Subject: Molecular layer deposition system for 300 mm wafers

Hello,

We coat wafers and small parts for research groups and pilot lines, and we want a floor-standing vacuum reactor that grows organic and hybrid films one molecular layer at a time. We would place it with our customers at about 12 a year.

One run takes six 300 mm wafers, or parts up to 35 mm high and 8 kg in all, loaded by hand from one long side. We wipe the main chamber seal at every loading and need 200 mm of clear space at it. Recipes run from 80 to 250 °C. From cold, the chamber should be ready within 90 minutes, and it should pump from air to 3 mbar within three minutes. Surfaces the operator leans over must stay below 70 °C.

We use four precursors, among them trimethylaluminium, water and ethylene glycol. Each source holds at least 100 ml, and some are warmed to 100 °C. If air or power fails, every source must shut and the chamber must be isolated.

The machine stands on 2.3 x 1.5 m of floor, everything included, under a 2.4 m ceiling. It weighs no more than 700 kg. It is rolled in through a doorway 1.0 m wide and 2.0 m high; it may be taken into separate units for this.

The site gives 400 V three-phase with neutral at 16 A, nitrogen at 2 bar on a 1/4 inch face seal, air at 5 bar in 6 mm hose, 100 m³/h of extraction in a 100 mm duct, and a KF25 line for pump exhaust. The electrics follow EN 60204-1.

Working parts of the vacuum pump and dosing valves must stay available for fifteen years, from your own drawings or as standard catalogue parts.

We understand that you have machining, grinding, sheet metal, vacuum welding and electrical assembly in house, with outside foundries, platers, moulders and component suppliers.

Regards,
Head of Equipment

**Design reasoning**

**What the brief fixes**

Six trays with 40 mm between them take wafers or 35 mm parts. I design for 10 kg of load and 300 °C, a margin on both. Air presses on the closed chamber with 0.101 MPa. The 16 A supply limits the heaters, and the doorway limits the cabinet's width. Trimethylaluminium burns in air, so the sources need their own extracted space.

**Main choices**

| Choice | Taken | Alternative | Why it loses |
|---|---|---|---|
| Chamber | Upright cylinder, 440 bore, 5 mm wall | Square box, 440 sides, 5 mm sheet | 0.31 x 0.101 x (440/5)² = 242 MPa, above the yield of 304L |
| Opening | Lid and rack rise together | Hinged lid, rack left inside | The lowest wafer lies over 350 mm down a 440 mm bore |
| Lid | Cool, behind baffles | Heated to wall temperature | At 250 °C it breaks the 70 °C limit and ruins an FKM seal |
| Dosing valve drive | Air piston on a thin neck | Solenoid on the valve | Its coil would sit on a 150 °C manifold |
| Pump | Beside the cabinet, on rubber | Under the chamber | It fits, but brings shaking, heat and oil changes into the reactor bay |

**A stepped cabinet with three bays**

The frame is 2,000 x 780 mm. The low front bay holds the gas supply, the middle bay the reactor and the rear bay the electrics. The step carries the monitor and two lift buttons 570 mm apart, one for each hand. That leaves 570 - 19 = 551 mm clear between their rims. At 514 mm apart it would be 495 mm, and below 550 mm hand and elbow of one arm can work both.

A bulkhead closes the gas bay. In a 100 mm duct, 100 m³/h moves at 3.5 m/s; the flow switch opens below 2.5 m/s.

**Chamber and rack**

Trays are 320 mm across their round part, which leaves room in the bore for a gas injector on one side and the outlet on the other. The injector has one 2 mm jet for each tray gap. Three baffles and six trays with their spacers take 382.5 mm. The rods end 391 mm below the lid, in a chamber 480 mm deep and 73 litres in volume.

The lid is 15 mm aluminium, 11 mm under its heater grooves. Treated as 11 mm throughout and supported at the seal, it sees 1.24 x 0.101 x (233/11)² = 56 MPa before notch effects. The 7 mm O-ring in a 5.5 mm groove is squeezed 21%.

The chamber hangs from lugs near its top and grows downward, by about 480 x 17e-6 x 280 = 2.3 mm at 300 °C. A bellows in the vacuum line takes this up.

**Keeping the wall hot and the lid cool**

Two 2 kW bands and a 1.2 kW floor plate give 5.2 kW. About 53 kg of chamber steel needs 53 x 500 x 230 = 6.1 MJ to reach 250 °C, or 20 minutes before losses and the rack.

The heaters stop 140 mm below the flange. That unheated wall still conducts about 0.85 W/K, or 160 W with the wall at 250 °C and the flange at 60 °C. Lid, lugs and frame must shed it.

**Lifting the lid straight**

Travel is 645 mm: 391 to clear the rods and 254 for the hand that wipes the seal. About 47 kg moves, plus 10 kg of load, so the screw lifts 560 N. The 1.27 N m servo on a 5 mm lead gives 1.27 x 2π x 0.9 / 0.005 = 1,440 N. A ball screw can run back, so the motor has a brake. A hand works under the lid at every loading, so a second, spring-applied brake must grip a guide rail. That need is missed: its grip and stopping distance, its air or current over 645 mm of travel and its release have to be worked out, and the safety relay's four safe outputs are all in use.

The lid's middle stands 360 mm from the column. With all 57 kg there, the moment is 201 N m and the 60/50 mm tube sees 18 MPa. Its head leans about 1 mm; the baffles have 5 mm around them.

**Four valves that shut without air**

Each dosing valve has a 32 mm piston. At 5 bar, its 754 mm² gives 377 N against a 170 N spring. The stroke is 0.5 mm, and a welded bellows seals the stem without sliding seals in the precursor. Neck and stem together have 131 mm² over 35 mm and pass about 4 W with 70 K across them. Whether the cylinder sheds that below 80 °C has to be worked out, but its FKM seals stand 200 °C.

The stop valve shuts by a 200 N spring. Its pilot also opens a spring-shut valve in the carrier nitrogen, behind the flow controller, which is no shut-off valve itself. Two address lines select one source at a time, so two precursors are never opened together.

**A pump we can support**

Fifteen years of parts favours our own two-stage rotary vane pump over a bought one. It displaces 0.27 litres a turn, or 23 m³/h at 1,440 rpm. At 600 ml/min of nitrogen, 10.1 mbar l/s over 6.5 l/s gives about 1.6 mbar.

The rear bearing locates the rotor and the front one floats. The long stage has 0.1 mm at its front end because the warm rotor outgrows the stator; the other rotor end gaps are 0.04 mm. An airing valve lets air into the foreline when the pump stops, so that oil is not sucked back.

**Materials and processes at 12 a year**

Only the oil case justifies a pattern. Most other pieces that we make are cut, bent, machined or welded.

| Pieces | Material | Process and what it asks |
|---|---|---|
| Frame | 6063-T6 slotted profile | Sawn, drilled, tapped, anodised; square ends |
| Panels, doors, pans | DC01, 2.5 mm | Laser, brake, powder coat; open corners, bare earth contacts |
| Chamber | 304L | Rolled shell, turned flange and floor, TIG welded from inside |
| Trays, baffles | 316L | Laser cut; wafer pockets milled 0.8 deep |
| Lid, arm | 6061-T6 | Turned; milled, with radii for the cutter |
| Lift column | 304 | Ground tube, sawn; chamfered foot |
| Dosing valves | 316L, PFA tip | Turned, milled, ground; bellows welded |
| Vacuum line | 304L, 316L bellows | Turned, bent, welded; KF flanges |
| Pump stator, end plates | Cast iron | Milled from continuous-cast bar, bored, ground |
| Pump rotor; vanes | C45; phenolic laminate | Turned and ground; milled |
| Oil case | Aluminium A356 | Sand cast; 6 mm walls, draft, machined flange |

Bought: heaters, thermometers, linear guides, ball screw, motors, bearings, seals, hand valves, nitrogen valve, flow controller, gauge, castors, hinges, latches, monitor, switchgear and loading platform.

**Order of assembly**

1. Build the frame from the middle outward; add floor pans, legs, feet and castors.
2. Fit the lift drive and carriage.
3. Lower in the welded chamber, dressed with heaters and jacket.
4. Hang the vacuum line; fit bulkhead and gas supply.
5. Fit front roof, column, lid with rack, and arm.
6. Fit electrics and panels, then couple the pump from outside.
7. Fit monitor and door switches, lay the wiring, and hang the doors.

**Check against the brief**

| Target | Verdict |
|---|---|
| Six wafers; 35 mm parts; 8 kg | Met: six pockets of 301 mm, 40 mm gaps, 10 kg |
| Loading from one long side | Met from the left; wafers pass the rack posts with 4 mm each side |
| 200 mm clear at the seal | Met: 254 mm at full lift; the loading stop leaves 450 - 391 = 59 mm |
| 80 to 250 °C, ready in 90 min | To be tested; 20 min before losses and rack |
| 3 mbar in 3 min | To be tested; 66 s at full pump speed |
| Surfaces below 70 °C | Lid shut: to be tested; lid estimated at 60 °C. Lid open: rack and bore are at up to 250 °C after a run, so the controller keeps the lift locked until wall and floor read below 70 °C, over 5 hours after a run at 250 °C. That covers the bore. The rack is still missed: nothing measures it, so a test must show how long it lags the wall, and the lock must last that much longer |
| Four sources, 100 ml, 100 °C | Volume met at about 140 ml; heating to be tested |
| Shut on loss of air or power | Met: springs and normally vented pilots shut the sources, the pump line and the carrier nitrogen; the vent valve is normally shut |
| 2.3 x 1.5 m of floor | Missed while the loading platform is in use, as it stands outside the 1.5 m: the buyer must say whether it may, or loading must do without it. The machine itself takes 2.04 x 1.36 m with pump |
| 2.4 m ceiling | Met: 2.12 m, lid raised |
| 700 kg | Not shown: estimated at 620 kg with pump, 640 kg with a loading platform of 20 kg; that leaves under a tenth, so the weight must be added up piece by piece before release |
| 1.0 x 2.0 m doorway | Met: 845 mm over fittings and 1.56 m high, lid down, pump apart |
| Rolled into place | Not shown: about 570 kg without pump puts 570 / 2 = 285 kg on each of two castors when a wheel lifts, if the weight is central; they are rated 350, and the balance is still open |
| Site services | Met: connections match; busiest phase about 14 A |
| EN 60204-1 | To be tested |
| Fifteen years of parts | Met: own drawings or catalogue parts |

Weak spots:

- With a wheel lifted, two castors can carry 570 / 2 = 285 kg each. Weight and balance are estimates; a fifth more makes 1.2 x 285 = 342 kg, so they are rated 350 kg, with little left beyond that. A centre of mass 170 mm forward or aft of the castors' middle and 85 mm to one side already puts 570 x (1 + 170 / 740) / 2 = 350 kg on one, so its place must be worked out. Castors of 150 kg would have almost no margin even on a flat floor, at 143 kg each.
- At full lift the trays stand 1.67 to 1.89 m above the floor. Once the seal is wiped there, the operator holds both lift buttons to lower it, and the controller stops it at a loading stop at 450 mm, which brings them to 1.48 to 1.69 m. Shorter operators still need a step, so a broad platform with a handrail comes with the machine. It is 0.3 m high and leaves the trays 1.18 to 1.39 m above its deck. Only 1.5 - 1.36 = 0.14 m of floor is left beside the machine, where two doors open, so it is a loose one that folds away.
- The lid temperature depends on how well the frame carries heat away, so the path of the 160 W through lugs and beams to the room needs its own sum before release.
- The jacket slows cooling. Its 0.75 m² of 30 mm felt passes about 0.05 x 0.75 / 0.03 = 1.25 W/K and the upper wall 0.85, so in a room at 20 °C the chamber steel alone needs 53 x 500 / 2.1 x ln(230 / 50) = 19,300 s from 250 to 70 °C. That leaves about one such run a day; the buyer has yet to be asked whether this is enough.
- The PFA tips carry about 9 MPa when shut and may creep when hot, so their life needs a cycling test.
- The pump depends on 0.04 mm gaps, set by lapping a ring at assembly.

**What holds up the release**

The model that follows doesn't have the lift's second brake or the loading platform. That brake, the test of how long the rack lags the wall, the sum for the lid's heat path, the weight and balance, and the buyer's answer on the platform hold up its release.

design.py (build123d, millimetres) builds the pieces and their assembly, and ends with product, the parts list, where each made piece names the folder of its shop programs. Part 1 of 8:

FILE: design.py
"""Molecular layer deposition system: a hot-wall vacuum reactor for six 300 mm wafers, with its lid lift, gas supply, pump and electrics."""
import math
from collections import defaultdict
from contextlib import contextmanager
from functools import cache, partial

from build123d import *


ORIGIN, EX, EY, EZ = Vector(0, 0, 0), Vector(1, 0, 0), Vector(0, 1, 0), Vector(0, 0, 1)
SIDES, CUT = (-1, 1), Mode.SUBTRACT


def polar(r, angle):
    return r * math.cos(math.radians(angle)), r * math.sin(math.radians(angle))


def corners(w, h, z=0):
    return [(a * w / 2, b * h / 2, z) for a in SIDES for b in SIDES]


def circle_of(d, count, z=0, start=45):
    return [(*polar(d / 2, start + 360 * k / count), z) for k in range(count)]


# Standard parts
COARSE = {3: 0.5, 4: 0.7, 5: 0.8, 6: 1, 8: 1.25, 10: 1.5, 12: 1.75}
TAP_DRILL = {3: 2.5, 4: 3.3, 5: 4.2, 6: 5, 8: 6.8, 10: 8.5, 12: 10.2}
CLEAR = {3: 3.4, 4: 4.5, 5: 5.5, 6: 6.6, 8: 9, 10: 11}
CAP, BUTTON, SUNK = "ISO4762", "ISO7380", "ISO10642"
SCREW_NAMES = {CAP: "Cap screw", BUTTON: "Button screw", SUNK: "Countersunk screw"}
HEADS = {CAP: {3: (5.5, 3, 2.5), 4: (7, 4, 3), 5: (8.5, 5, 4), 6: (10, 6, 5), 8: (13, 8, 6), 10: (16, 10, 8)},  # across, high, key
         BUTTON: {4: (7.6, 2.2, 2.5), 5: (9.5, 2.75, 3), 6: (10.5, 3.3, 4), 8: (14, 4.4, 5)},
         SUNK: {5: (11.2, 3.1, 3), 6: (13.44, 3.72, 4)}}
BEARINGS = {6202: (15, 35, 11, 21.4), 6204: (20, 47, 14, 28.6)}  # bore, outside, width, inner ring

# Materials and finishes
EXTRUDED, ALUMINIUM, MILD, IRON = "aluminium 6063-T6", "aluminium 6061-T6", "mild steel S235", "cast iron"
S304, S304L, S316L = "stainless steel 304", "stainless steel 304L", "stainless steel 316L"
ANODISED, GREY, BRIGHT, ZINC, BLACK = "#a4a4a4 anodised aluminium", "#a4a4a4 paint", "stainless steel", "zinc steel", "black plastic"
EDGE_BREAK = 0.25  # the chamfer on cut edges that a hand meets

# Slotted profile, series 40 with slot 8
CELL, SLOT_W, LIP, SLOT_DEPTH, PROFILE_R, KEY_D, CORE_THREAD = 40, 8.2, 4.5, 12.25, 2, 7, 28
HALF = CELL / 2
SLOT_FLANK = [(SLOT_W / 2, 0), (SLOT_W / 2, LIP), (10, LIP), (10, 7), (4.75, SLOT_DEPTH)]  # half width, depth
HOLLOW_FLANK = [(LIP, 7), (8.5, 7), (14, 12.5)]  # depth, half width
TENON_W = 7.8

# Frame: its outer faces, and the middles of its members
SIDE_X, FRONT_Y, STEP_Y, REAR_Y = 390, -1000, -400, 1000
BASE_Z, DECK_Z, ROOF_Z = 110, 1170, 1405
RAIL_X, INNER_X, BAY_X = SIDE_X - HALF, SIDE_X - CELL, SIDE_X - 2 * CELL
SILL_Z, LOW_TOP, TALL_TOP = BASE_Z + 2 * CELL, DECK_Z - 2 * CELL, ROOF_Z - 2 * CELL
MULLION_X, MIDDLE_POST_Y, MAST_X, MAST_Y, ROOF_SEAM_Y = 40, 440, 80, 540, 465
CHAMBER_Y, BEAM_OFFSET = 50, 285
POST_Y = (FRONT_Y + CELL, STEP_Y + CELL, MIDDLE_POST_Y, REAR_Y - CELL)
CROSS_Y = (FRONT_Y + HALF, STEP_Y + HALF, REAR_Y - HALF)
SLOT_CLIP_Y = 682

# Legs, feet and castors
FOOT_Y, CASTOR_Y = (CROSS_Y[0], CROSS_Y[1], MIDDLE_POST_Y + HALF, CROSS_Y[2]), (-740, 740)
LEG_Z, LEG_TENON, LEG_SCREW_Y, LEG_GROOVE = BASE_Z - CELL, 4, 13.5, (8, 1.5)  # tenon and screw
STUD_TOP, STUD_WAY_D = 92, 13  # a foot winds up 30, into a hole in the rail's lips
GUSSET_W, GUSSET_T = 28, 6
WHEEL_D, WHEEL_Z, CASTOR_TRAIL = 50, 31, 10

# Panels and doors: trays whose flanges lie in the frame's openings
SHEET, BEND_R, TRAY_DEPTH, PANEL_GAP, DOOR_GAP, DOOR_SEAL_T = 2.5, 2.5, 30, 0.5, 4, 5.5
SHIM_T = 1.5  # a panel is so much narrower than its opening; shims fill what paint and bends leave of it
LOW_Z, TALL_Z, STEP_Z = (SILL_Z, LOW_TOP), (SILL_Z, TALL_TOP), (DECK_Z, TALL_TOP)
GAS_BAY, REACTOR_BAY, REAR_BAY = [(a + CELL, b - CELL) for a, b in zip(POST_Y, POST_Y[1:])]
LEFT_FACE, RIGHT_FACE = (-BAY_X, MULLION_X - HALF), (MULLION_X + HALF, BAY_X)
LEFT_DECK, RIGHT_DECK, DECK_Y, FULL_X = (-INNER_X, MULLION_X - HALF), (MULLION_X + HALF, INNER_X), (FRONT_Y + CELL, STEP_Y), (-INNER_X, INNER_X)
PAN_Z = BASE_Z + CELL
OPENINGS = {  # x, y, z of the outer face; the way out; the way between the screwed flanges, or from hinges to latches
    "Left front panel": (LEFT_FACE, FRONT_Y, LOW_Z, -EY, EX),
    "Right front panel": (RIGHT_FACE, FRONT_Y, LOW_Z, -EY, EX),
    "Left step panel": (LEFT_FACE, STEP_Y, STEP_Z, -EY, EX),
    "Right step panel": (RIGHT_FACE, STEP_Y, STEP_Z, -EY, EX),
    "Left deck panel": (LEFT_DECK, DECK_Y, DECK_Z, EZ, EX),
    "Right deck panel": (RIGHT_DECK, DECK_Y, DECK_Z, EZ, EX),
    "Front roof panel": (FULL_X, (STEP_Y + CELL, ROOF_SEAM_Y), ROOF_Z, EZ, EX),
    "Rear roof panel": (FULL_X, (ROOF_SEAM_Y, REAR_Y - CELL), ROOF_Z, EZ, EX),
    "Rear side panel": (-SIDE_X, REAR_BAY, TALL_Z, -EX, -EY),
    "Gas bay panel": (SIDE_X, GAS_BAY, LOW_Z, EX, EY),
    "Reactor bay panel": (SIDE_X, REACTOR_BAY, TALL_Z, EX, EY),
    "Electrics panel": (SIDE_X, REAR_BAY, TALL_Z, EX, EY),
    "Bulkhead": ((-BAY_X, BAY_X), STEP_Y, LOW_Z, -EY, EX),
    "Left floor pan": (LEFT_DECK, DECK_Y, PAN_Z, -EZ, EX),
    "Right floor pan": (RIGHT_DECK, DECK_Y, PAN_Z, -EZ, EX),
    "Middle floor pan": (FULL_X, (STEP_Y + CELL, MAST_Y - CELL), PAN_Z, -EZ, EX),
    "Rear floor pan": (FULL_X, (MAST_Y + CELL, REAR_Y - CELL), PAN_Z, -EZ, EX),
    "Short door": (-SIDE_X, GAS_BAY, LOW_Z, -EX, -EY),
    "Tall door": (-SIDE_X, REACTOR_BAY, TALL_Z, -EX, -EY),
    "Rear door": ((-BAY_X, BAY_X), REAR_Y, TALL_Z, EY, -EX)}
HINGE_H, HINGE_W, HINGE_T, HINGE_UP, KNUCKLE_D, KNUCKLE_H, HINGE_PITCH, DOOR_SWING = 62, 64, 7, 8, 15, 28, 36, 120
HINGE_SCREWS = [(HALF, s * HINGE_PITCH / 2, 0) for s in SIDES]
LATCH_L, LATCH_W, LATCH_H, LATCH_THROW, LATCH_KNOB_X = 44, 30, 14, 10, -14
LATCH_SCREWS, KEEPER_SCREWS = [(-22, s * 15, 0) for s in SIDES], (-13, 13)
DOOR_EDGE, SENSING_GAP, DOOR_STOP_UP = TRAY_DEPTH - 3 * HALF, 1, 45  # the shut door's flange, from the slot that carries switch and stop
DOORS = [name for name in OPENINGS if name.endswith("door")]
RING_T = 0.8  # an earth lead's ring terminal

# Monitor and its pivot
PIVOT, MONITOR_LEAN, MONITOR_TILT = (MULLION_X, STEP_Y - CELL, 1260), 5, (-10, 15)
MONITOR_W, MONITOR_H, MONITOR_T, MONITOR_OUT, MONITOR_UP, BEZEL = 412, 274, 50, 66, 153, 6
CLEVIS_GAP, CLEVIS_T, CLEVIS_H, CLEVIS_PITCH, EYE_R, STOP_PIN_R, TRACK_DEPTH = 18.2, 10, 84, 66, 18, 12, 5.5
VESA, VESA_PLATE, VESA_T, VESA_ARM_PITCH = 100, 120, 5, 44  # VESA 100

# What passes through the panels
LIFT_BUTTONS_AT = [(s * 285, STEP_Y, 1269) for s in SIDES]  # one for each hand, 551 clear between their rims
LIFT_BUTTON_L = 32.5
MONITOR_GROMMET_AT = (102, STEP_Y, 1212)
STOP_BUTTON_AT, EXTRACTION_AT, AIR_INLET_AT = (SIDE_X, -870, 1030), (SIDE_X, -560, 915), (SIDE_X, -870, 900)
MAIN_SWITCH_AT, MAINS_GLAND_AT, PUMP_GLAND_AT, FAN_AT = (SIDE_X, 800, 1150), (SIDE_X, 800, 960), (SIDE_X, 600, 260), (SIDE_X, 800, 600)
SPIGOT_D, SPIGOT_PITCH, FAN_D, FAN_PITCH, VENT_SLOT = 100, 100, 114, 105, (100, 5)
PANEL_EARTH_AT = (SIDE_X - SHEET, 640, 1270)
HATCH_X, HATCH_Z, HATCH_LAP, HATCH_T = (-240, 10), (740, 865), 20, 1.5  # the welded gas line goes through it
HATCH_SCREWS = [(x + a * HATCH_LAP / 2, z + b * HATCH_LAP / 2) for a, x in zip(SIDES, HATCH_X) for b, z in zip(SIDES, HATCH_Z)]
BULKHEAD_GLANDS = {  # x, z, thread, bore
    "Heater gland": (220, 640, 20, 8.5), "Sensor gland": (120, 260, 20, 7.3), "Upper gland": (200, 1010, 25, 11.5), "Lower gland": (45, 460, 20, 10),
    "Air hose gland": (-175, 432, 16, 4), "Vent hose gland": (-130, 520, 16, 6)}
RELIEF_UNION_AT = (-255, STEP_Y, 638)

# Chamber
BORE_R, WALL, CHAMBER_H, FLOOR_T, FLANGE_T, FLANGE_LAND = 220, 5, 480, 15, 25, 15
SHELL_R, FLOOR_Z = BORE_R + WALL, ROOF_Z - CHAMBER_H
LID_RING, SEAL_DEPTH, SEAL_MOUTH, SEAL_ROOT = (460, 7), 5.5, 6.6, 10.6
SEAL_GROOVE = [(sum(LID_RING) / 2 + x / 2, z) for x, z in ((-SEAL_MOUTH, 1), (-SEAL_MOUTH, 0), (-SEAL_ROOT, -SEAL_DEPTH), (SEAL_ROOT, -SEAL_DEPTH), (SEAL_MOUTH, 0), (SEAL_MOUTH, 1))]
OUTLET_AT, INLET_AT = (-175, 45), (185, -45)  # the gas crosses the wafers from right to left
FLOOR_SENSORS = [(s * 60, 0) for s in SIDES]  # for the limiter, and for control
FLOOR_THREADS = [(8, 0, 9), *[(6, x, 9) for x, _ in FLOOR_SENSORS]]  # size, x, depth
LUG_W, LUG_T, LUG_SCREW_X, LUG_EARTH = 260, CELL - FLANGE_T, 100, (60, 275)
BAND_H, BAND_T, BAND_Z = 130, 4, (25, 185)  # heights over the floor
BAND_GAP, BAND_EAR, BAND_SCREWS = 4, 10, [(-SHELL_R - BAND_T - 7, z) for z in (30, BAND_H - 30)]
BOSS_Z, BOSS_L, BOSS_ANGLES = 325, 12, (10, 20)
HOT_PLATE_D, HOT_PLATE_T, HOT_PLATE_LEAD, JACKET_T, JACKET_TOP = 300, 10, (120, 60), 30, 360
TAIL_D, TAIL_L, POT_D, POT_L = 10, JACKET_T + 25, 20, 20
INJECTOR_D, INJECTOR_BORE, INJECTOR_Z = 12, 9, (-55, 345)

# Lid and wafer rack
LID_D, LID_T, HEATER_WIRE, LID_GROOVES, LID_LEAD_Y = 500, 15, 4, (95, 125, 155, 185, 215), 236
GROOVE_FLANK = [(HEATER_WIRE / 2 + out, LID_T + z) for out, z in ((EDGE_BREAK + 1, 1), (0, -EDGE_BREAK), (0, -HEATER_WIRE))]
LEAD_GROOVE = (-HEATER_WIRE, HEATER_WIRE, LID_GROOVES[0] - HEATER_WIRE, LID_LEAD_Y + 6)
LID_SENSOR_AT, COLUMN_CABLES = (12, LID_LEAD_Y, LID_T), {"column foot": (-8, 5.1), "column sensor foot": (8, 8)}  # y and size in the column
HEATER_CLAMPS = [(s * x, y, LID_T) for x, y in (polar(209, 40), polar(179, 45), polar(119, 45)) for s in SIDES]
PAD_Y, PAD_W, PAD_L, PAD_T, PAD_SCREW_X, CUSHION_T = 195, 120, 50, 12, 45, 3
ROD_PITCH, ROD_L, ROD_IN, SPACER_L = (140, 320), 400, 9, 40
BAFFLES, BAFFLE_D, BAFFLE_T, TRAYS, TRAY_D, TRAY_T = 3, 430, 1.5, 6, 320, 3
POCKET_D, POCKET_DEPTH = 301, 0.8  # wafer pocket 300
TRAY_Z = [-BAFFLES * (SPACER_L + BAFFLE_T) - (k + 1) * (SPACER_L + TRAY_T) for k in range(TRAYS)]  # undersides, from the lid

# Lid arm, about the column's axis and from the arm's underside
COLUMN_Y, ARM_Z = 410, ROOF_Z + LID_T + PAD_T + CUSHION_T
ARM_W, ARM_H, ARM_REACH, ARM_EDGE_R, ARM_SEAT, ARM_ROOF, ARM_POCKET_R = 130, 40, 595, 4, 5, 30, 10
ARM_SIDE = [(-ARM_REACH, 0), (-62, 0), (-50, -13), (50, -13), (54, ARM_H), (-ARM_REACH, ARM_H)]
COLUMN_HEAD_D, COLUMN_HEAD_T, HEAD_PITCH = 92, 15, 54
ARM_SOCKET_D = COLUMN_HEAD_D + 0.2
ARM_POCKETS, ARM_WAYS = [(-50, 50, -515, -205)], [(-18, 18, -138, 14)]
ARM_HOLES = [(8, 14, 9, corners(HEAD_PITCH, HEAD_PITCH, ARM_H)), (10, 18, 13, [(0, CHAMBER_Y - COLUMN_Y + s * PAD_Y, ARM_H) for s in SIDES])]
WIPER_SCREWS, WIPER_T = [(s * 70, 0, 0) for s in SIDES], 10

# Lid lift
LIFT_TRAVEL, LIFT_LEAD, LIFT_Y = 645, 5, MAST_Y - CELL
COLUMN_D, COLUMN_BORE, COLUMN_L = 60, 50, 980
GUIDE_Z, GUIDE_L, GUIDE_W, GUIDE_H, GUIDE_HOLES = 415, 900, 23, 22, range(30, 900, 120)  # size 25
RUNNER_H, RUNNER_PITCH, RUNNER_UP = 36, 35, 73
CARRIAGE_Z, CARRIAGE_W, CARRIAGE_H, CARRIAGE_T = 545, 212, 230, 12
RUNNER_SCREWS = [(x + u, y + v) for x, y, _ in corners(2 * MAST_X, 2 * RUNNER_UP) for u, v, _ in corners(RUNNER_PITCH, RUNNER_PITCH)]
CLAMP_BACK, CLAMP_H, CLAMP_W, CLAMP_FOOT, CLAMP_SLIT, CLAMP_PITCH, PINCH_Y = LIFT_Y - RUNNER_H - CARRIAGE_T - COLUMN_Y, 40, 76, 15, 2, 104, -40
CLAMP_SCREWS = [at[:2] for at in corners(CLAMP_PITCH, 2 * RUNNER_UP)]
NUT_Z, NUT_H, NUT_CIRCLE, NUT_SCREWS = 615, 40, 47, [(s * 27, z) for s in SIDES for z in (10, 30)]
THRUST_Z, THRUST_H, THRUST_W, THRUST_SCREWS, LIFT_SEAT_D = 380, 30, 62, [(s * MAST_X, z) for s in SIDES for z in (7.5, 22.5)], BEARINGS[6202][1]
CAP_PITCH, CAP_T, BELL_H, SERVO_CIRCLE, SERVO_L = 36, 4, 55, 70, 130
STEADY_H, STEADY_SCREWS, BUFFER_T = 16, [(s * 33, HALF) for s in SIDES], 6
LIMIT_Z, LID_SWITCH_Z = (450, 1285), CARRIAGE_Z - CARRIAGE_H / 2 + 3

# Vacuum line
KF = {16: (30, 17.2, 20, 16), 25: (40, 26.2, 28, 16), 40: (55, 41.2, 44, 35)}  # ISO-KF: outside, recess, hub, bore
KF_RIM, KF_RECESS, KF_WEB, KF_SLOPE, KF_SOCKET, KF_LEG = 3, 2.5, 3.9, math.tan(math.radians(15)), 9, 65
KF_EAR, KF_EAR_T = 12, 9  # a clamp's screws stand so far outside the flanges
PIPE_D, PIPE_WALL, PIPE_R, OUTLET_L = 38, 1.5, 57, 90
FACE_CORD = 2.5
TRAP_SEAL, BONNET_SEAL, POPPET_SEAL, GALLERY_SEAL, BALLAST_SEAL = [(bore, bore + 7, 1.9) for bore in (97, 64, 39, 21, 6)]  # grooves: bore, outside, depth
TRAP_D, TRAP_BORE, TRAP_RIM_D, TRAP_CIRCLE, TRAP_FLOOR, TRAP_L, TRAP_COVER_L = 100, 94, 122, 112, 26, 105, 30
CROSS_L, PORT_L, PORT_FACE = 90, 45, 62
SEAT_Z, VALVE_FOOT, VALVE_STROKE, VALVE_RIM_D, VALVE_CIRCLE, BONNET_T, POPPET_T, STEM_L = 27, -55, 20, 98, 84, 12, 8, 59
BRANCH_START, BRANCH_L, ACTUATOR_L, ACTUATOR_PITCH = 27, 35, 64, 40
VALVE_BELLOWS, LINE_BELLOWS, CUFF_L = (40, 22, SEAT_Z - POPPET_T - VALVE_FOOT), (52, 40, 150), 30  # outside, inside, length
CUFF_RIM, YOKE_T, STRUT_PITCH, BOBBIN_H = 3, 5, 90, 15
FLEX_L, STRUT_L = KF_SOCKET + 2 * CUFF_L + LINE_BELLOWS[2], LINE_BELLOWS[2] + 2 * (CUFF_RIM - BOBBIN_H)
OUTLET_FACE = FLOOR_Z - OUTLET_L - KF_SOCKET
TRAP_Z = OUTLET_FACE - KF_WEB - TRAP_COVER_L - TRAP_L
CROSS_Z = TRAP_Z - KF_WEB - CROSS_L
LINE_X, LINE_Y, LINE_Z = OUTLET_AT[0], CHAMBER_Y + OUTLET_AT[1], CROSS_Z - KF_WEB - KF_LEG
BRANCH_FACE = BRANCH_START + BRANCH_L + KF_SOCKET
STUB_X, AIRING_X, AIRING_FACE = SIDE_X + 20, 220, 59
RUN_X = (LINE_X + BRANCH_FACE + KF_WEB + FLEX_L, STUB_X - KF_SOCKET)
ANCHOR_X, ANCHOR_H, ANCHOR_PITCH = INNER_X - HALF, 30.5, 52

# Pump, about its shaft and from the stator's front face
PUMP_AT, PUMP_W, PUMP_H, BRACKET_L, END_PLATE_T = Vector(835, 162, 162), 184, 212, 90, 22
MOTOR_D, MOTOR_L, MOTOR_SCREWS = 172, 240, [at[:2] for at in circle_of(100, 4)]  # IEC 80, flange B14
WELL_AT, INLET_L, INLET_SEAT = (-55, LINE_Y - PUMP_AT.Y + END_PLATE_T, PUMP_H / 2), 36, 12  # on the bracket
SKID_X, SKID_W, SKID_H, SKID_Y, SKID_SCREWS, MOUNT_Y, MOUNT_H = 73, 36, 32, (-200, 200), (-72, -26), (-182, 182), 24
INLET_FACE = PUMP_AT.Z + PUMP_H / 2 + INLET_L - INLET_SEAT
FORELINE_WAY = [(STUB_X + KF_WEB + FLEX_L, 0, LINE_Z), (PUMP_AT.X + WELL_AT[0], 0, LINE_Z), (PUMP_AT.X + WELL_AT[0], 0, INLET_FACE + KF_WEB + KF_SOCKET)]

# Inside the pump: 0.27 litres a turn, 23 m3/h at 1440 rpm
STAGE_BORES, ECCENTRIC, NECK_D, END_PLAY = (90, 92), 7, 22, 0.04  # the partition lies against the step between the bores
WARM_PLAY = 0.1  # in front of the long rotor and at both ends of its vanes, which outgrow the stator as they warm
ROTOR_D = [bore - 2 * ECCENTRIC - 0.1 for bore in STAGE_BORES]
BEARING_OUT, BEARING_SEAT_D, SETTING_RING = END_PLATE_T + 0.1, BEARINGS[6204][1] + 0.01, (27, 20.1, 2)
SHOULDER_OUT = BEARING_OUT - BEARINGS[6204][2] - SETTING_RING[2]
PILOT_D, PILOT_L, PILOT_DEPTH, RETAINER_PITCH, RETAINER_T = 60, 2.5, 3, 44, 4
STAGE_L, PARTITION_T = (80, 25), 15
STAGE_Y, STATOR_L = (0, STAGE_L[0] + PARTITION_T), sum(STAGE_L) + PARTITION_T
STATOR_X, STATOR_FOOT, STATOR_TOP = (-62, 56), -66, 72
VANE_T, VANE_W, VANE_PLAY, VANE_ANGLES, SLOT_FLOOR_R = 6, 26, 0.08, (-90, 30, 150), 11.5
ROOT_VENT_D, ROOT_VENTS = 5, [Vector(-(VANE_T + VANE_PLAY) / 2, y, SLOT_FLOOR_R - 1) for y in (STAGE_L[0] / 4, 3 * STAGE_L[0] / 4, STAGE_Y[1] + STAGE_L[1] / 2)]
SHAFT_END, FLAT_L, FLAT_Z, SET_SCREW_Y = -68, 20, -9, -57
TIES, PLATE_DOWELS, GALLERY, INTAKE = [(-52, -52), (46, -52), (-52, 24), (46, 56)], [(-53, -20), (28, 50)], (-44, 54), (-34, 40)
CRESCENT_D, CRESCENT_W, CRESCENT_DEPTH, CRESCENT_ANGLE = 63, 16, 6, -75
CRESCENT_AT = Vector(0, INTAKE[1], -ECCENTRIC) + EZ.rotate(Axis.Y, CRESCENT_ANGLE) * ((STAGE_BORES[0] - CRESCENT_D) / 2 + CRESCENT_DEPTH)
BALLAST, BALLAST_D, BALLAST_Y = (48, 12), 4, -12
BALLAST_VALVE_AT = (PUMP_W / 2, BALLAST_Y, BALLAST[1])
CHANNEL_ENDS, CHANNEL_W, CHANNEL_DEPTH = (Vector(22, 70), Vector(-22, 107)), 14, 12
COVER_SCREWS, COVER_T, GASKET_T = [(x, y) for x in (-54, 35) for y in (12, 60, 108)], 5, 1
LEAF_AT, LEAF_PORT, LEAF_L, LEAF_W, LEAF_T, LEAF_SCREWS = (STATOR_X[1], 84, 28), 23, 64, 22, 0.2, [(s * 6, 0) for s in SIDES]
PARTITION_SCREW_X, PARTITION_DOWEL_X = 22, 34
OIL_GROOVE_Z, OIL_GROOVE_W, OIL_GROOVE_DEPTH = (-22, -76), 6, 6
CASE_W, CASE_H, CASE_L, CASE_WALL, CASE_FLANGE, CASE_DRAFT, CASE_BOSS_Y = 156, 184, 240, 6, 10, 0.022, 248
CASE_SCREWS = [(s * 85, z) for s in SIDES for z in (-66, 0, 66)] + [at[:2] for at in corners(90, 198)]
FILL_AT, SIGHT_AT, DRAIN_AT = (40, 58), (0, 42), (0, -62)
EXHAUST_AT, EXHAUST_THREAD = (-40, 200, 85.5), 13  # on the case's roof, with its mouth 29 over the oil
SPLASH_AT, SPLASH_W, SPLASH_L, SPLASH_H, SPLASH_T = Vector(-13, STATOR_L + END_PLATE_T, 58), 96, 64, 22, 1.5
SPLASH_SCREWS = [(s * 25, 0, -14) for s in SIDES]
COLLAR_H, COLLAR_FLATS, EXHAUST_L = 8, 32, 32

# Face seal 1/4, thread 9/16-18
UNION_THREAD, UNION_PITCH, UNION_BORE, BEAD_D, BEAD_H, UNION_GASKET = 14.29, 1.411, 4.6, 7.85, 0.4, 0.7
MALE_END, MALE_L = [(6.1, -BEAD_H), (6.1, -4.8), (UNION_THREAD / 2, -4.8), (UNION_THREAD / 2, -15.7)], 24
GLAND_L, GLAND_SEAT, TUBE_SOCKET = 25, 4, 5
TUBE_D, TUBE_WALL, TUBE_R = 6.35, 1, 15
LINE_HEATER_D = TUBE_D + 12

# Pulse valve, from the carrier's axis: 5 bar lifts it with 377 N against a spring of 170
BODY_W, BODY_L, BODY_H, BODY_SOCKET = 36, 36, 32, 3
SEAT_UP, TIP_D, TIP_T, TIP_PROUD, POPPET_TOP, STUD_L, PULSE_STROKE = 2, 6.5, 2, 0.5, 6, 7, 0.5
ROOM_D, NOSE_Z, C_RING = 20, 13, (24, 21, 1.3)  # the ring as squeezed: outside, inside, height
PULSE_BELLOWS = (18, 10, NOSE_Z - POPPET_TOP)
BONNET_FOOT_Z, BONNET_PITCH, BONNET_NECK_D, LEAK_PORT_Z = 22, 24, 13, 30
NECK_TOP, FLATS_H, BONNET_FLATS, BONNET_D, BONNET_TOP, AIR_PORT_Z = 57, 10, 36, 42, 105, 62
STEM_SEAL_Z, PISTON_Z, PISTON_T, PISTON_D, PULSE_CAP_IN = 53, 69, 8, 32, 7
SPRING_D, SPRING_WIRE, SPRING_FREE = 22, 3, 25.4

# Gas bay
GAS_PLATE_X, GAS_PLATE_Y, GAS_PLATE_W, GAS_PLATE_T, GAS_PLATE_Z = MULLION_X + HALF, -690, 480, 3, (SILL_Z, DECK_Z - CELL)
MANIFOLD_AT, VALVE_Y = Vector(0, -640, 780), (-120, -40, 40, 120)
HEAT_BLOCK_L, HEAT_BLOCK_T, TUBE_BED_D, CARTRIDGE_X, CARTRIDGE_D, REFLECTOR_T = 330, 32, 8, 25, 6.5, 1
BLOCK_SCREWS = [(y, z) for y in (-80, 80) for z in (-10, 10)]
BLOCK_SENSOR_AT = (-13, 157, -BODY_H / 2)
HAND_VALVE_L, HAND_VALVE_W, HAND_VALVE_H, HAND_BONNET_D = 72, 28, 26, 24
SOURCE_D, SOURCE_BORE, SOURCE_L, SOURCE_NECK_H, SOURCE_JACKET_T = 50, 44, 100, 12, 6
MFC_AT, MFC_L, MFC_UP = Vector(GAS_PLATE_X - 12.7, -870, 610), 124, 12.7  # MFC foot
MFC_SCREWS = [(MFC_UP, s * 9, s * 34.5) for s in SIDES]
UNION_REACH = UNION_GASKET + GLAND_L - TUBE_SOCKET  # from a male's bead to the end of the tube in its gland
REGULATOR_D, NITROGEN_VALVE_L = 38, 44
REGULATOR_Z = MFC_AT.Z - MFC_L / 2 - UNION_GASKET - GLAND_L + GLAND_SEAT - 25
NITROGEN_AT = (SIDE_X, MFC_AT.Y, 400)
INJECTOR_TIP = Vector(INLET_AT[0], CHAMBER_Y + INLET_AT[1], FLOOR_Z + INJECTOR_Z[0] - MALE_L)
MANIFOLD_END = VALVE_Y[-1] + BODY_L / 2 - BODY_SOCKET
TO_INJECTOR, TO_MFC = INJECTOR_TIP - MANIFOLD_AT, MFC_AT + EZ * (MFC_L / 2) - MANIFOLD_AT
DELIVERY_WAY = [(0, MANIFOLD_END, 0), (0, TO_INJECTOR.Y, 0), (TO_INJECTOR.X, TO_INJECTOR.Y, 0), tuple(TO_INJECTOR - EZ * UNION_REACH)]
CARRIER_WAY = [(0, -MANIFOLD_END, 0), (0, TO_MFC.Y, 0), (TO_MFC.X, TO_MFC.Y, 0), tuple(TO_MFC + EZ * (UNION_REACH + NITROGEN_VALVE_L - GLAND_SEAT))]
SUPPLY_WAY = [(MFC_AT.X, 0, REGULATOR_Z - 25 + TUBE_SOCKET), (MFC_AT.X, 0, NITROGEN_AT[2]), (SIDE_X - SHEET - 16 + TUBE_SOCKET, 0, NITROGEN_AT[2])]
GAS_UNITS = {  # y, z, wide, high, deep
    "Pilot valves": (-640, 1010, 130, 60, 40), "Air regulator": (-820, 1010, 44, 110, 44), "Heater junction box": (-640, 320, 380, 70, 60),
    "Sensor box": (-620, 240, 320, 32, 26), "Flow switch": (-650, EXTRACTION_AT[2], 50, 40, 30), "Smoke detector": (-520, 1075, 70, 70, 14)}
REAR_SOCKETS = {"pilot coils": ("Pilot valves", 0, "M12 8"), "heater box": ("Heater junction box", 80, "M23 8"), "sensor box": ("Sensor box", 60, "M12 12"),
                "flow switch": ("Flow switch", 0, "M12 4"), "smoke detector": ("Smoke detector", 0, "M12 5")}  # through the plate, so far along y from the unit's middle
PILOT_X = range(-40, 41, 20)
BOX_PORT_Y = [MANIFOLD_AT.Y + y for y in (*VALVE_Y, 147, 174)]
PLATE_TIE_AT = (-810, 460)

# Electrics, on a plate behind the rear door
PLATE_W, PLATE_Z, PLATE_T = 490, (350, 1190), 3
PLATE_Y = MAST_Y + CELL + PLATE_T
PLATE_SCREWS, PLATE_EARTH = [(s * MAST_X, z) for s in SIDES for z in (360, 1175)], (225, 1160)
ROW_Z, DUCT_Z = (1100, 820, 540), (960, 680, 400)
DUCT_W, DUCT_H, DUCT_WALL, DUCT_X, FINGER_W, FINGER_PITCH = 60, 60, 2, (-230, 220), 9, 15
HAT_X, HAT_W, HAT_H = (-110, 220), 35, 7.5  # top-hat rail 35
HAT_SCREW_X, DUCT_SCREW_X = (-100, 210), (-200, 200)
GEAR = {  # row, x, wide, high, deep, grams, as sold
    "Breakers": (0, 0, 196, 86, 70, 1300, "residual-current breaker 4 x 25 A 30 mA on a busbar with breakers 3 x C13, 3 x C6 and 1 x C6"),
    "Earth terminals": (0, 138, 62, 50, 60, 160, "earth terminal block, twelve ways"),
    "Power supply": (1, -80, 56, 110, 115, 700, "power supply 230 V to 24 V 5 A, four outputs fused 3 A"),
    "Heater contactor": (1, -24, 45, 80, 85, 350, "safety contactor 3 x 18 A, coil 24 V 4 W"),
    "Heater relays": (1, 56, 104, 100, 125, 1200, "ten fused solid-state relays 230 V 10 A on a heat sink, with two tiers of terminals at 7.62 and a serial link"),
    "Servo drive": (1, 138, 46, 110, 140, 900, "servo drive 230 V 400 W with safe torque off and brake output"),
    "Pump starter": (1, 190, 45, 100, 110, 550, "motor starter 400 V with overload trip at 2 A, coil 24 V 3 W"),
    "Temperature limiter": (2, -82, 45, 100, 110, 300, "safety temperature limiter for three Pt1000, cut-out at 330 C on wall and floor and 80 C on the lid, 24 V 3 W"),
    "Safety relay": (2, -24, 68, 100, 110, 400, "configurable safety relay 24 V 4 W, twenty inputs, two-hand monitor, four safe outputs"),
    "Controller": (2, 115, 200, 100, 75, 900, "embedded computer 24 V 45 W with temperature, analogue and digital terminals, USB-C display port")}
BOARD_W, BOARD_H, BOARD_T, BOARD_R, BOARD_PITCH, BOARD_AT, STANDOFF_L = 120, 80, 1.6, 2, (110, 70), (-175, ROW_Z[2]), 15
BOARD_SOCKETS = {"J1": (-36, 1), "J2": (12, 1), "J3": (-5, -1), "J4": (35, -1)}  # x, edge
BAR_W, BAR_T, SIDE_BAR_Y, CROSS_BAR_X, CROSS_BAR_Z = 20, 5, (POST_Y[1] + HALF, MIDDLE_POST_Y - HALF), INNER_X - HALF, 360

# Wiring
POWER_Z, CONTROL_Z, SIGNAL_Z = DUCT_Z
DUCT_Y, TRUNK_X, CROSS_TRUNK_Y = PLATE_Y + DUCT_H / 2, BAY_X - BAR_T - 14, REACTOR_BAY[0] + BAR_T + 10
GEAR_TERMINALS = {  # unit, top or bottom, offset, pitch
    "breakers in": ("Breakers", 1, 60, 12), "breakers": ("Breakers", -1, 18, 8), "earth in": ("Earth terminals", 1, 0, 6), "earth": ("Earth terminals", -1, 0, 6),
    "supply in": ("Power supply", 1, 0, 6), "supply": ("Power supply", -1, 0, 3.5), "contactor": ("Heater contactor", 1, 0, 6), "contactor coil": ("Heater contactor", -1, 0, 6),
    "relays in": ("Heater relays", 1, -31, 7.62), "relays": ("Heater relays", 1, 0, 7.62), "relay zones": ("Heater relays", 1, 20, 7.62), "relay link": ("Heater relays", -1, 0, 3.5),
    "servo": ("Servo drive", 1, 0, 5), "servo feedback": ("Servo drive", 1, 0, 3.5), "servo link": ("Servo drive", -1, 0, 3.5),
    "starter": ("Pump starter", 1, 0, 5), "starter coil": ("Pump starter", -1, 0, 6), "limiter": ("Temperature limiter", 1, 0, 5), "limiter in": ("Temperature limiter", -1, 0, 5),
    "safety": ("Safety relay", 1, 0, 3.81), "safety in": ("Safety relay", -1, 0, 3.81), "safety hands": ("Safety relay", -1, 0, 3.81),
    "controller": ("Controller", 1, -59, 3.5), "inputs": ("Controller", -1, -45, 3.5), "temperatures": ("Controller", -1, 23, 3.5)}
FRONT_TIER, TIER_PITCH = ("relays in", "relay zones", "servo feedback", "safety hands"), 18
DUCT_BRANCHES = (  # for each duct, what leaves it at which x
    {-80: ["supply in"], -24: ["contactor"], 18: ["breakers", "relays in"], 66: ["relays", "relay zones"], 138: ["earth", "servo", "servo feedback"], 190: ["starter"]},
    {-187: ["J2"], -139: ["J1"], -80: ["supply", "limiter"], -24: ["contactor coil", "safety"], 56: ["relay link", "controller"], 138: ["servo link"], 190: ["starter coil"]},
    {-190: ["J3", "J4"], -80: ["limiter in"], -24: ["safety in", "safety hands"], 70: ["inputs"], 138: ["temperatures"], 190: ["display port"]})
PLUG_LEADS = {"J1": 91, "J2": 91, "J3": 95, "J4": 95, "display port": 71}
CONTROL_WIRE = "1 mm2"
CORE_COLOURS = ("brown", "black", "grey", "white", "red", "violet", "pink", "orange", "green", "yellow")


# ---------------------------------------------------------------- Features

def across(points, y):
    return [(x, y, z) for x, z in points]


def seat(at, way=EZ, x=None):
    """A place whose z points along way."""
    return Location(Plane(Vector(at), (EY if abs(way.X) > 0.9 else EX) if x is None else x, way))


def block(x0, x1, y0, y1, z0, z1, mode=Mode.ADD):
    with Locations(((x0 + x1) / 2, (y0 + y1) / 2, (z0 + z1) / 2)):
        Box(abs(x1 - x0), abs(y1 - y0), abs(z1 - z0), mode=mode)


def slab(w, h, z0, z1, r=0, at=(0, 0), mode=Mode.ADD):
    with BuildSketch(Plane((*at, z0))) as outline:
        RectangleRounded(w, h, r) if r else Rectangle(w, h)
    extrude(outline.sketch, z1 - z0, mode=mode)


def rod(d, start, end, places=(ORIGIN,), way=EZ, mode=Mode.ADD):
    with Locations(*[seat(Vector(at) + way * ((start + end) / 2), way) for at in places]):
        Cylinder(d / 2, abs(end - start), mode=mode)


def hexagon(flats, z0, z1, mode=Mode.ADD):
    with BuildSketch(Plane.XY.offset(z0)) as outline:
        RegularPolygon(flats / 2, 6, major_radius=False)
    extrude(outline.sketch, z1 - z0, mode=mode)


def prism(points, plane, start, end, mode=Mode.ADD):
    with BuildSketch(plane.offset(start)) as outline:
        Polygon(*points, align=None)
    extrude(outline.sketch, end - start, plane.z_dir, mode=mode)


def turned(points, axis=Axis.Z, mode=Mode.ADD):
    """Revolves corners (radius, place along the axis)."""
    with BuildSketch(Plane.XZ if axis == Axis.Z else Plane.XY) as outline:
        Polygon(*points, align=None)
    revolve(outline.sketch, axis, mode=mode)


def stepped(start, *steps):
    """The corners of a shaft from its steps (diameter, up to)."""
    begins = [start, *(end for _, end in steps)]
    return [(0, start), *(p for (d, end), begin in zip(steps, begins) for p in ((d / 2, begin), (d / 2, end))), (0, begins[-1])]


def holes(d, depth, places=(ORIGIN,), way=-EZ):
    rod(d, 0, depth, places, way, CUT)


def tapped(d, depth, places=(ORIGIN,), way=-EZ, run_out=3):
    """Blind threads, drilled so many pitches deeper."""
    holes(d, depth, places, way)
    holes(TAP_DRILL[d], depth + run_out * COARSE[d], places, way)


def countersunk(d, depth, places):
    with Locations(*places):
        CounterSinkHole(CLEAR[d] / 2, HEADS[SUNK][d][0] / 2, depth, 90)


def mouths(face):
    """The edges of the openings in a face that are larger than a screw hole."""
    return [edge for wire in face.inner_wires() if max(wire.bounding_box().size) > CLEAR[10] for edge in wire.edges()]


def sleeve(d, bore, length):
    with BuildPart() as piece:
        rod(d, 0, length)
        holes(bore, length, way=EZ)
    return piece.part


def bent_tube(points, d, wall, radius):
    with BuildPart() as piece:
        with BuildLine() as path:
            FilletPolyline(*points, radius=radius)
        with BuildSketch(Plane(points[0], z_dir=Vector(points[1]) - Vector(points[0]))):
            Circle(d / 2)
            Circle(d / 2 - wall, mode=CUT)
        sweep(path=path.wire())
    return piece.part


# ---------------------------------------------------------------- The parts list

PIECES, MAKERS = {}, {}


def entered(name, **entry):
    def enter(maker):
        PIECES[name], MAKERS[name] = entry, cache(maker)
        return MAKERS[name]
    return enter


def made(name, material, finish=BRIGHT, **more):
    return entered(name, **{"folder": name.lower().replace(" ", "_"), "material": material, "finish": finish, **more})


def bought(name, sold_as, finish=BRIGHT, **more):
    return entered(name, bought=sold_as, finish=finish, **more)


def standard(name, sold_as, maker, *sizes, finish=BRIGHT, **more):
    if name not in PIECES:
        bought(name, sold_as, finish, **more)(partial(maker, *sizes))
    return name


def threads(d, depth, places=(ORIGIN,), way=-EZ, male=False, pitch=None):
    return [{"male": male, "d": d, "pitch": pitch or COARSE[d], "from": Vector(at), "to": Vector(at) + way * depth} for at in places]


# ---------------------------------------------------------------- Standard parts

def make_screw(kind, d, length):
    wide, high, key = HEADS[kind][d]
    head = {CAP: [(d / 2, 0), (wide / 2, 0), (wide / 2, 0.9 * high), (0.45 * wide, high), (0, high)],
            BUTTON: [(d / 2, 0), (wide / 2, 0), (wide / 2, 0.15 * high), (0.45 * wide, 0.4 * high), (0.25 * wide, high), (0, high)],
            SUNK: [(d / 2, -high), (wide / 2, 0), (0, 0)]}[kind]
    with BuildPart() as piece:
        turned([(0, -length), (d / 2, -length), *head])
        hexagon(key, head[-1][1] - 0.55 * high, head[-1][1], CUT)
    return piece.part


def make_nut(d, flats, high):
    with BuildPart() as piece:
        hexagon(flats, 0, high)
        holes(d, high, way=EZ)
    return piece.part


def make_pin(d, start, end):
    with BuildPart() as piece:
        rod(d, start, end)
    return piece.part


def make_o_ring(bore, cord):
    with BuildPart() as piece:
        Torus((bore + cord) / 2, cord / 2)
    return piece.part


def o_ring(bore, cord):
    return standard(f"O-ring {bore:g}x{cord:g}", f"ORING {bore:g}x{cord:g}", make_o_ring, bore, cord, finish="black rubber", material="rubber FKM")


def dowel(d, length):
    return standard(f"Dowel {d}x{length}", f"ISO2338 {d}x{length}", make_pin, d, 0, length)


# ---------------------------------------------------------------- Frame

def cores(nx, ny):
    return [(CELL * (i - (nx - 1) / 2), CELL * (j - (ny - 1) / 2)) for i in range(nx) for j in range(ny)]


@cache
def profile_section(nx, ny):
    w, h = nx * CELL, ny * CELL
    slot = [(-x, -depth) for x, depth in SLOT_FLANK] + [(x, -depth) for x, depth in SLOT_FLANK[::-1]]
    quarter = [(w / 2 - depth, y) for depth, y in HOLLOW_FLANK]
    if nx > 1:
        quarter += [(quarter[-1][1],) * 2, *[(y, x) for x, y in quarter[::-1]]]
    half = quarter + [(-x, y) for x, y in quarter[::-1]]
    with BuildSketch() as section:
        RectangleRounded(w, h, PROFILE_R)
        for angle, count, out in ((0, nx, h), (90, ny, w), (180, nx, h), (270, ny, w)):
            with Locations(*[Rot(0, 0, angle) * Pos(x, out / 2) for x, _ in cores(count, 1)]):
                Polygon(*slot, align=None, mode=CUT)
        with Locations(*cores(nx, ny)):
            Circle(TAP_DRILL[8] / 2, mode=CUT)
        if ny > 1:
            Polygon(*half, *[(-x, -y) for x, y in half], align=None, mode=CUT)
    return section.sketch


def profile(nx, ny, span, keys_x=(), keys_y=(), tap=SIDES):
    """A length along z. Key holes (offset, place within the span) reach the connectors of the members that butt on it."""
    section, (start, end) = profile_section(nx, ny), span
    with BuildPart() as piece:
        extrude(section, end - start)
        if keys_x:
            holes(KEY_D, nx * CELL, [(nx * HALF, y, at - start) for y, at in keys_x], -EX)
        if keys_y:
            holes(KEY_D, ny * CELL, [(x, ny * HALF, at - start) for x, at in keys_y], -EY)
        for s in tap:
            holes(8, CORE_THREAD, [(x, y, (end - start) * (s > 0)) for x, y in cores(nx, ny)], EZ * -s)
    return piece.part


def both_cores(places):
    return [(s * HALF, at) for at in places for s in SIDES]


def either_side(places, offset=0):
    return [(offset, at + s * HALF) for at in places for s in SIDES]


@made("Base rail", EXTRUDED, ANODISED)
def make_base_rail():
    rail = profile(1, 2, (FRONT_Y, REAR_Y), both_cores(CROSS_Y) + either_side([MAST_Y], HALF), either_side(POST_Y), ())
    with BuildPart() as piece:
        add(rail)
        holes(STUD_WAY_D, LIP, [(0, -CELL, y - FRONT_Y) for y in FOOT_Y], EY)
    return piece.part


@made("Roof rail", EXTRUDED, ANODISED)
def make_roof_rail():
    beams = [(-HALF, CHAMBER_Y + s * BEAM_OFFSET) for s in SIDES]
    return profile(1, 2, (STEP_Y, REAR_Y), both_cores(CROSS_Y[1:]) + either_side([MAST_Y], -HALF) + beams, either_side(POST_Y[1:]), ())


@made("Deck rail", EXTRUDED, ANODISED)
def make_deck_rail():
    return profile(1, 2, (FRONT_Y, STEP_Y), both_cores(CROSS_Y[:1]), either_side(POST_Y[:1]), [1])


@made("Cross rail", EXTRUDED, ANODISED)
def make_cross_rail():
    return profile(1, 2, FULL_X, [(HALF, MULLION_X)], [(0, x) for x in (HALF - INNER_X, MULLION_X, INNER_X - HALF)])


@made("Step rail", EXTRUDED, ANODISED)
def make_step_rail():
    return profile(1, 2, (-BAY_X, BAY_X), keys_y=[(0, MULLION_X)])


@made("Mast rail", EXTRUDED, ANODISED)
def make_mast_rail():
    return profile(1, 2, FULL_X, both_cores([-MAST_X, MAST_X]))


@made("Mast", EXTRUDED, ANODISED)
def make_mast():
    return profile(1, 2, TALL_Z)


@made("Front post", EXTRUDED, ANODISED)
def make_front_post():
    return profile(2, 2, LOW_Z)


@made("Tall post", EXTRUDED, ANODISED)
def make_tall_post():
    return profile(2, 2, TALL_Z)


@made("Right step post", EXTRUDED, ANODISED)
def make_right_step_post():
    return profile(2, 2, TALL_Z, either_side([DECK_Z - CELL], -HALF), either_side([DECK_Z - CELL], HALF))


@made("Left step post", EXTRUDED, ANODISED)
def make_left_step_post():
    return mirror(make_right_step_post(), Plane.YZ)


@made("Front mullion", EXTRUDED, ANODISED)
def make_front_mullion():
    return profile(1, 1, LOW_Z)


@made("Step mullion", EXTRUDED, ANODISED)
def make_step_mullion():
    return profile(1, 1, STEP_Z)


@made("Deck beam", EXTRUDED, ANODISED)
def make_deck_beam():
    return profile(1, 1, DECK_Y, tap=[-1])


@made("Chamber beam", EXTRUDED, ANODISED)
def make_chamber_beam():
    return profile(1, 1, FULL_X)


@made("Anchor beam", EXTRUDED, ANODISED)
def make_anchor_beam():
    return profile(1, 1, (REACTOR_BAY[0] + PANEL_GAP, REACTOR_BAY[1] - PANEL_GAP), tap=())


@bought("Profile connector", "standard connector for slot 8: button screw M8 x 20 in its clamp plate with anti-twist lugs", ZINC, material="bolt steel 23MnB4",
        threads=threads(8, 14.3, male=True))
def make_profile_connector():
    """The plate spreads the screw's pull over 180 mm2 of the lips; its lugs key the two members together."""
    with BuildPart() as piece:
        slab(19.6, 17.5, LIP, LIP + 2.5)
        slab(19.6, TENON_W, -2, LIP)
        slab(15.6, TENON_W, -2, 1, mode=CUT)
        add(make_screw(BUTTON, 8, 20).moved(Pos(0, 0, LIP + 1.2)))
    return piece.part


@bought("Hammer nut", "hammer nut M6 with spring clip, serrated, for slot 8", ZINC, material=MILD, threads=threads(6, 7.5, [(0, 0, -1.5)]))
def make_hammer_nut():
    """Its clip snaps past the lips as it turns home, so that it stays put in an upright slot."""
    with BuildPart() as piece:
        rod(1.6, -LIP, -2, circle_of(SLOT_W - 1, 2))
        turned([(3, -1.5), (3.85, -1.5), (3.85, -LIP), (9, -LIP), (9, -7), (7, -9), (3, -9)])
        slab(TENON_W, 20, -10, 0, mode=Mode.INTERSECT)
    return piece.part


@bought("End cap", "end cap 40 x 80 for slot 8 profile", "#484848 plastic", material="PA6")
def make_end_cap():
    """One peg is flat, so that it takes up the scatter of the cores' pitch."""
    with BuildPart() as piece:
        slab(CELL, 2 * CELL, 0, 3, PROFILE_R)
        rod(TAP_DRILL[8] + 0.04, -8, 0, cores(1, 2))
        for s in SIDES:
            slab(8, 3, -8, 0, at=(0, HALF + s * 2.5), mode=CUT)
    return piece.part


@bought("Slot clip", "cable tie block for slot 8", "white plastic", material="PA6")
def make_slot_clip():
    """Two barbed legs snap under the lips."""
    leg = [(-0.9, 0), (0, 0), (0, -LIP), (0.4, -LIP), (-0.4, -LIP - 2.5), (-0.9, -LIP - 2.5)]
    with BuildPart() as piece:
        slab(20, 18, 0, 8, 2)
        for s in SIDES:
            prism([(s * (SLOT_W / 2 + y), z) for y, z in leg], Plane.YZ, -8, 8)
        slab(6, 18, 3, 5.5, mode=CUT)
    return piece.part


# ---------------------------------------------------------------- Legs, feet and castors

@made("Leg", ALUMINIUM, ANODISED)
def make_leg():
    """Keyed into the rail's slot by a tenon and screwed up to it; the gusset's screw goes into solid metal."""
    with BuildPart() as piece:
        slab(CELL, CELL, 0, CELL)
        block(-TENON_W / 2, TENON_W / 2, -HALF, -8, CELL, CELL + LEG_TENON)
        holes(12, CELL, way=EZ)
        holes(CLEAR[6], CELL, [(0, LEG_SCREW_Y)], EZ)
        holes(10.5, 9, [(0, LEG_SCREW_Y)], EZ)
        for way in (EX, -EX, -EY):
            holes(6, HALF, [way * HALF + EZ * HALF], -way)
        for s in SIDES:
            slab(2 * LEG_GROOVE[1], LEG_GROOVE[0], 0, CELL, at=(s * HALF, 0), mode=CUT)
    return piece.part


@bought("Gusset", "die-cast angle bracket 40 x 40 x 28", "white paint", material="zinc")
def make_gusset():
    with BuildPart() as piece:
        prism([(0, 0), (CELL, 0), (CELL, -GUSSET_T), (GUSSET_T, -CELL + 1), (0, -CELL + 1)], Plane.XZ, -GUSSET_W / 2, GUSSET_W / 2)
        block(GUSSET_T, CELL, 3 - GUSSET_W / 2, GUSSET_W / 2 - 3, -CELL, -GUSSET_T, CUT)
        holes(CLEAR[6], GUSSET_T, [(HALF, 0, 0)])
        holes(CLEAR[6], GUSSET_T, [(0, 0, -HALF)], EX)
    return piece.part


@bought("Foot stud", "levelling foot 80, M12 x 80", ZINC, material=MILD, threads=threads(12, STUD_TOP - 24, [(0, 0, STUD_TOP)], male=True))
def make_foot_stud():
    with BuildPart() as piece:
        rod(12, 8, STUD_TOP)
        hexagon(14, 18, 24)
    return piece.part


@bought("Foot pad", "levelling foot 80, M12 x 80", BLACK, material="PA6-GF30")
def make_foot_pad():
    with BuildPart() as piece:
        turned([(0, 0), (40, 0), (40, 6), (34, 12), (14, 18), (6, 18), (6, 8), (0, 8)])
    return piece.part


@bought("Castor fork", "low swivel castor 50 x 38, 350 kg, stem M12", ZINC, material=MILD, threads=threads(12, 25, way=EZ, male=True))
def make_castor_fork():
    axle = WHEEL_Z - LEG_Z
    with BuildPart() as piece:
        turned(stepped(-12, (52, 0), (12, 25)))
        for x in (-24, 20):
            prism([(-12, -10), (CASTOR_TRAIL - 7, axle - 7), (CASTOR_TRAIL + 7, axle - 7), (CASTOR_TRAIL + 7, -10)], Plane.YZ, x, x + 4)
        rod(10, -26, 26, [(0, CASTOR_TRAIL, axle)], EX)
    return piece.part

@bought("Castor wheel", "low swivel castor 50 x 38, 350 kg, stem M12", "#e8601c plastic", material="PA6")
def make_castor_wheel():
    with BuildPart() as piece:
        rod(WHEEL_D, -19, 19, [(0, CASTOR_TRAIL, WHEEL_Z - LEG_Z)], EX)
        fillet(piece.edges().filter_by(GeomType.CIRCLE), 3)
        rod(10.1, -20, 20, [(0, CASTOR_TRAIL, WHEEL_Z - LEG_Z)], EX, CUT)
    return piece.part


# ---------------------------------------------------------------- Panels and doors

def opening(name):
    """The place of its outer face, its width beside the shims, and its height."""
    *spans, out, along = OPENINGS[name]
    low, high = (Vector(*[span[k] if isinstance(span, tuple) else span for span in spans]) for k in (0, 1))
    shim = 0 if name in DOORS else SHIM_T
    return seat((low + high - along * shim) / 2, out, along), abs((high - low).dot(along)) - shim, abs((high - low).dot(out.cross(along)))


def flange_screws(w, h, side):
    return [(side * w / 2, s * round(0.24 * h), -HALF) for s in SIDES]


def fold(w, length, depth, t, r, plane):
    """A channel with its outer face on z = 0."""
    with BuildSketch(plane) as section:
        with Locations((0, -depth)):
            RectangleRounded(w, 2 * depth, r + t)
            RectangleRounded(w - 2 * t, 2 * (depth - t), r, mode=CUT)
            Rectangle(w, depth, align=(Align.CENTER, Align.MAX), mode=CUT)
    extrude(section.sketch, length / 2, both=True)


def tray(name, ports=(), vents=(), chamfered=False):
    """ports: (place in the machine, diameter, offsets of a pattern); vents: the places of fields of slots, which are always chamfered."""
    place, w, h = opening(name)
    door, relief, local = name in DOORS, 2 * (BEND_R + SHEET) + 1, Plane(place).to_local_coords
    wide, high = (w - 2 * DOOR_GAP, h - 2 * DOOR_GAP) if door else (w, h - 2 * PANEL_GAP)
    with BuildPart() as piece:
        fold(wide, high - relief, TRAY_DEPTH, SHEET, BEND_R, Plane.XZ)
        fold(high, wide - relief, TRAY_DEPTH, SHEET, BEND_R, Plane.YZ)
        for s, fitting in zip(SIDES, (HINGE_SCREWS, LATCH_SCREWS)):
            if door:
                holes(CLEAR[5], SHEET, [Vector(at) + (s * w / 2, up * h / 4) for at in fitting for up in SIDES])
            else:
                holes(CLEAR[6], SHEET, flange_screws(w, h, s), EX * -s)
        for at, d, *pattern in ports:
            holes(d, SHEET, [local(Vector(at)) + offset for offset in pattern or [ORIGIN]])
        for at in vents:
            with BuildSketch(Plane(local(Vector(at)))):
                with GridLocations(VENT_SLOT[0] + 15, 3 * VENT_SLOT[1], 3, 6):
                    SlotOverall(*VENT_SLOT)
            extrude(amount=-SHEET, mode=CUT)
        if vents or chamfered:
            chamfer(mouths(piece.faces().sort_by(Axis.Z)[-1]), EDGE_BREAK)
    return piece.part


@made("Left front panel", "steel DC01", GREY)
def make_left_front_panel():
    return tray("Left front panel")


@made("Right front panel", "steel DC01", GREY)
def make_right_front_panel():
    return tray("Right front panel")


@made("Left step panel", "steel DC01", GREY)
def make_left_step_panel():
    return tray("Left step panel", [(LIFT_BUTTONS_AT[0], 16.2)])


@made("Right step panel", "steel DC01", GREY)
def make_right_step_panel():
    return tray("Right step panel", [(MONITOR_GROMMET_AT, 16.2), (LIFT_BUTTONS_AT[1], 16.2)])
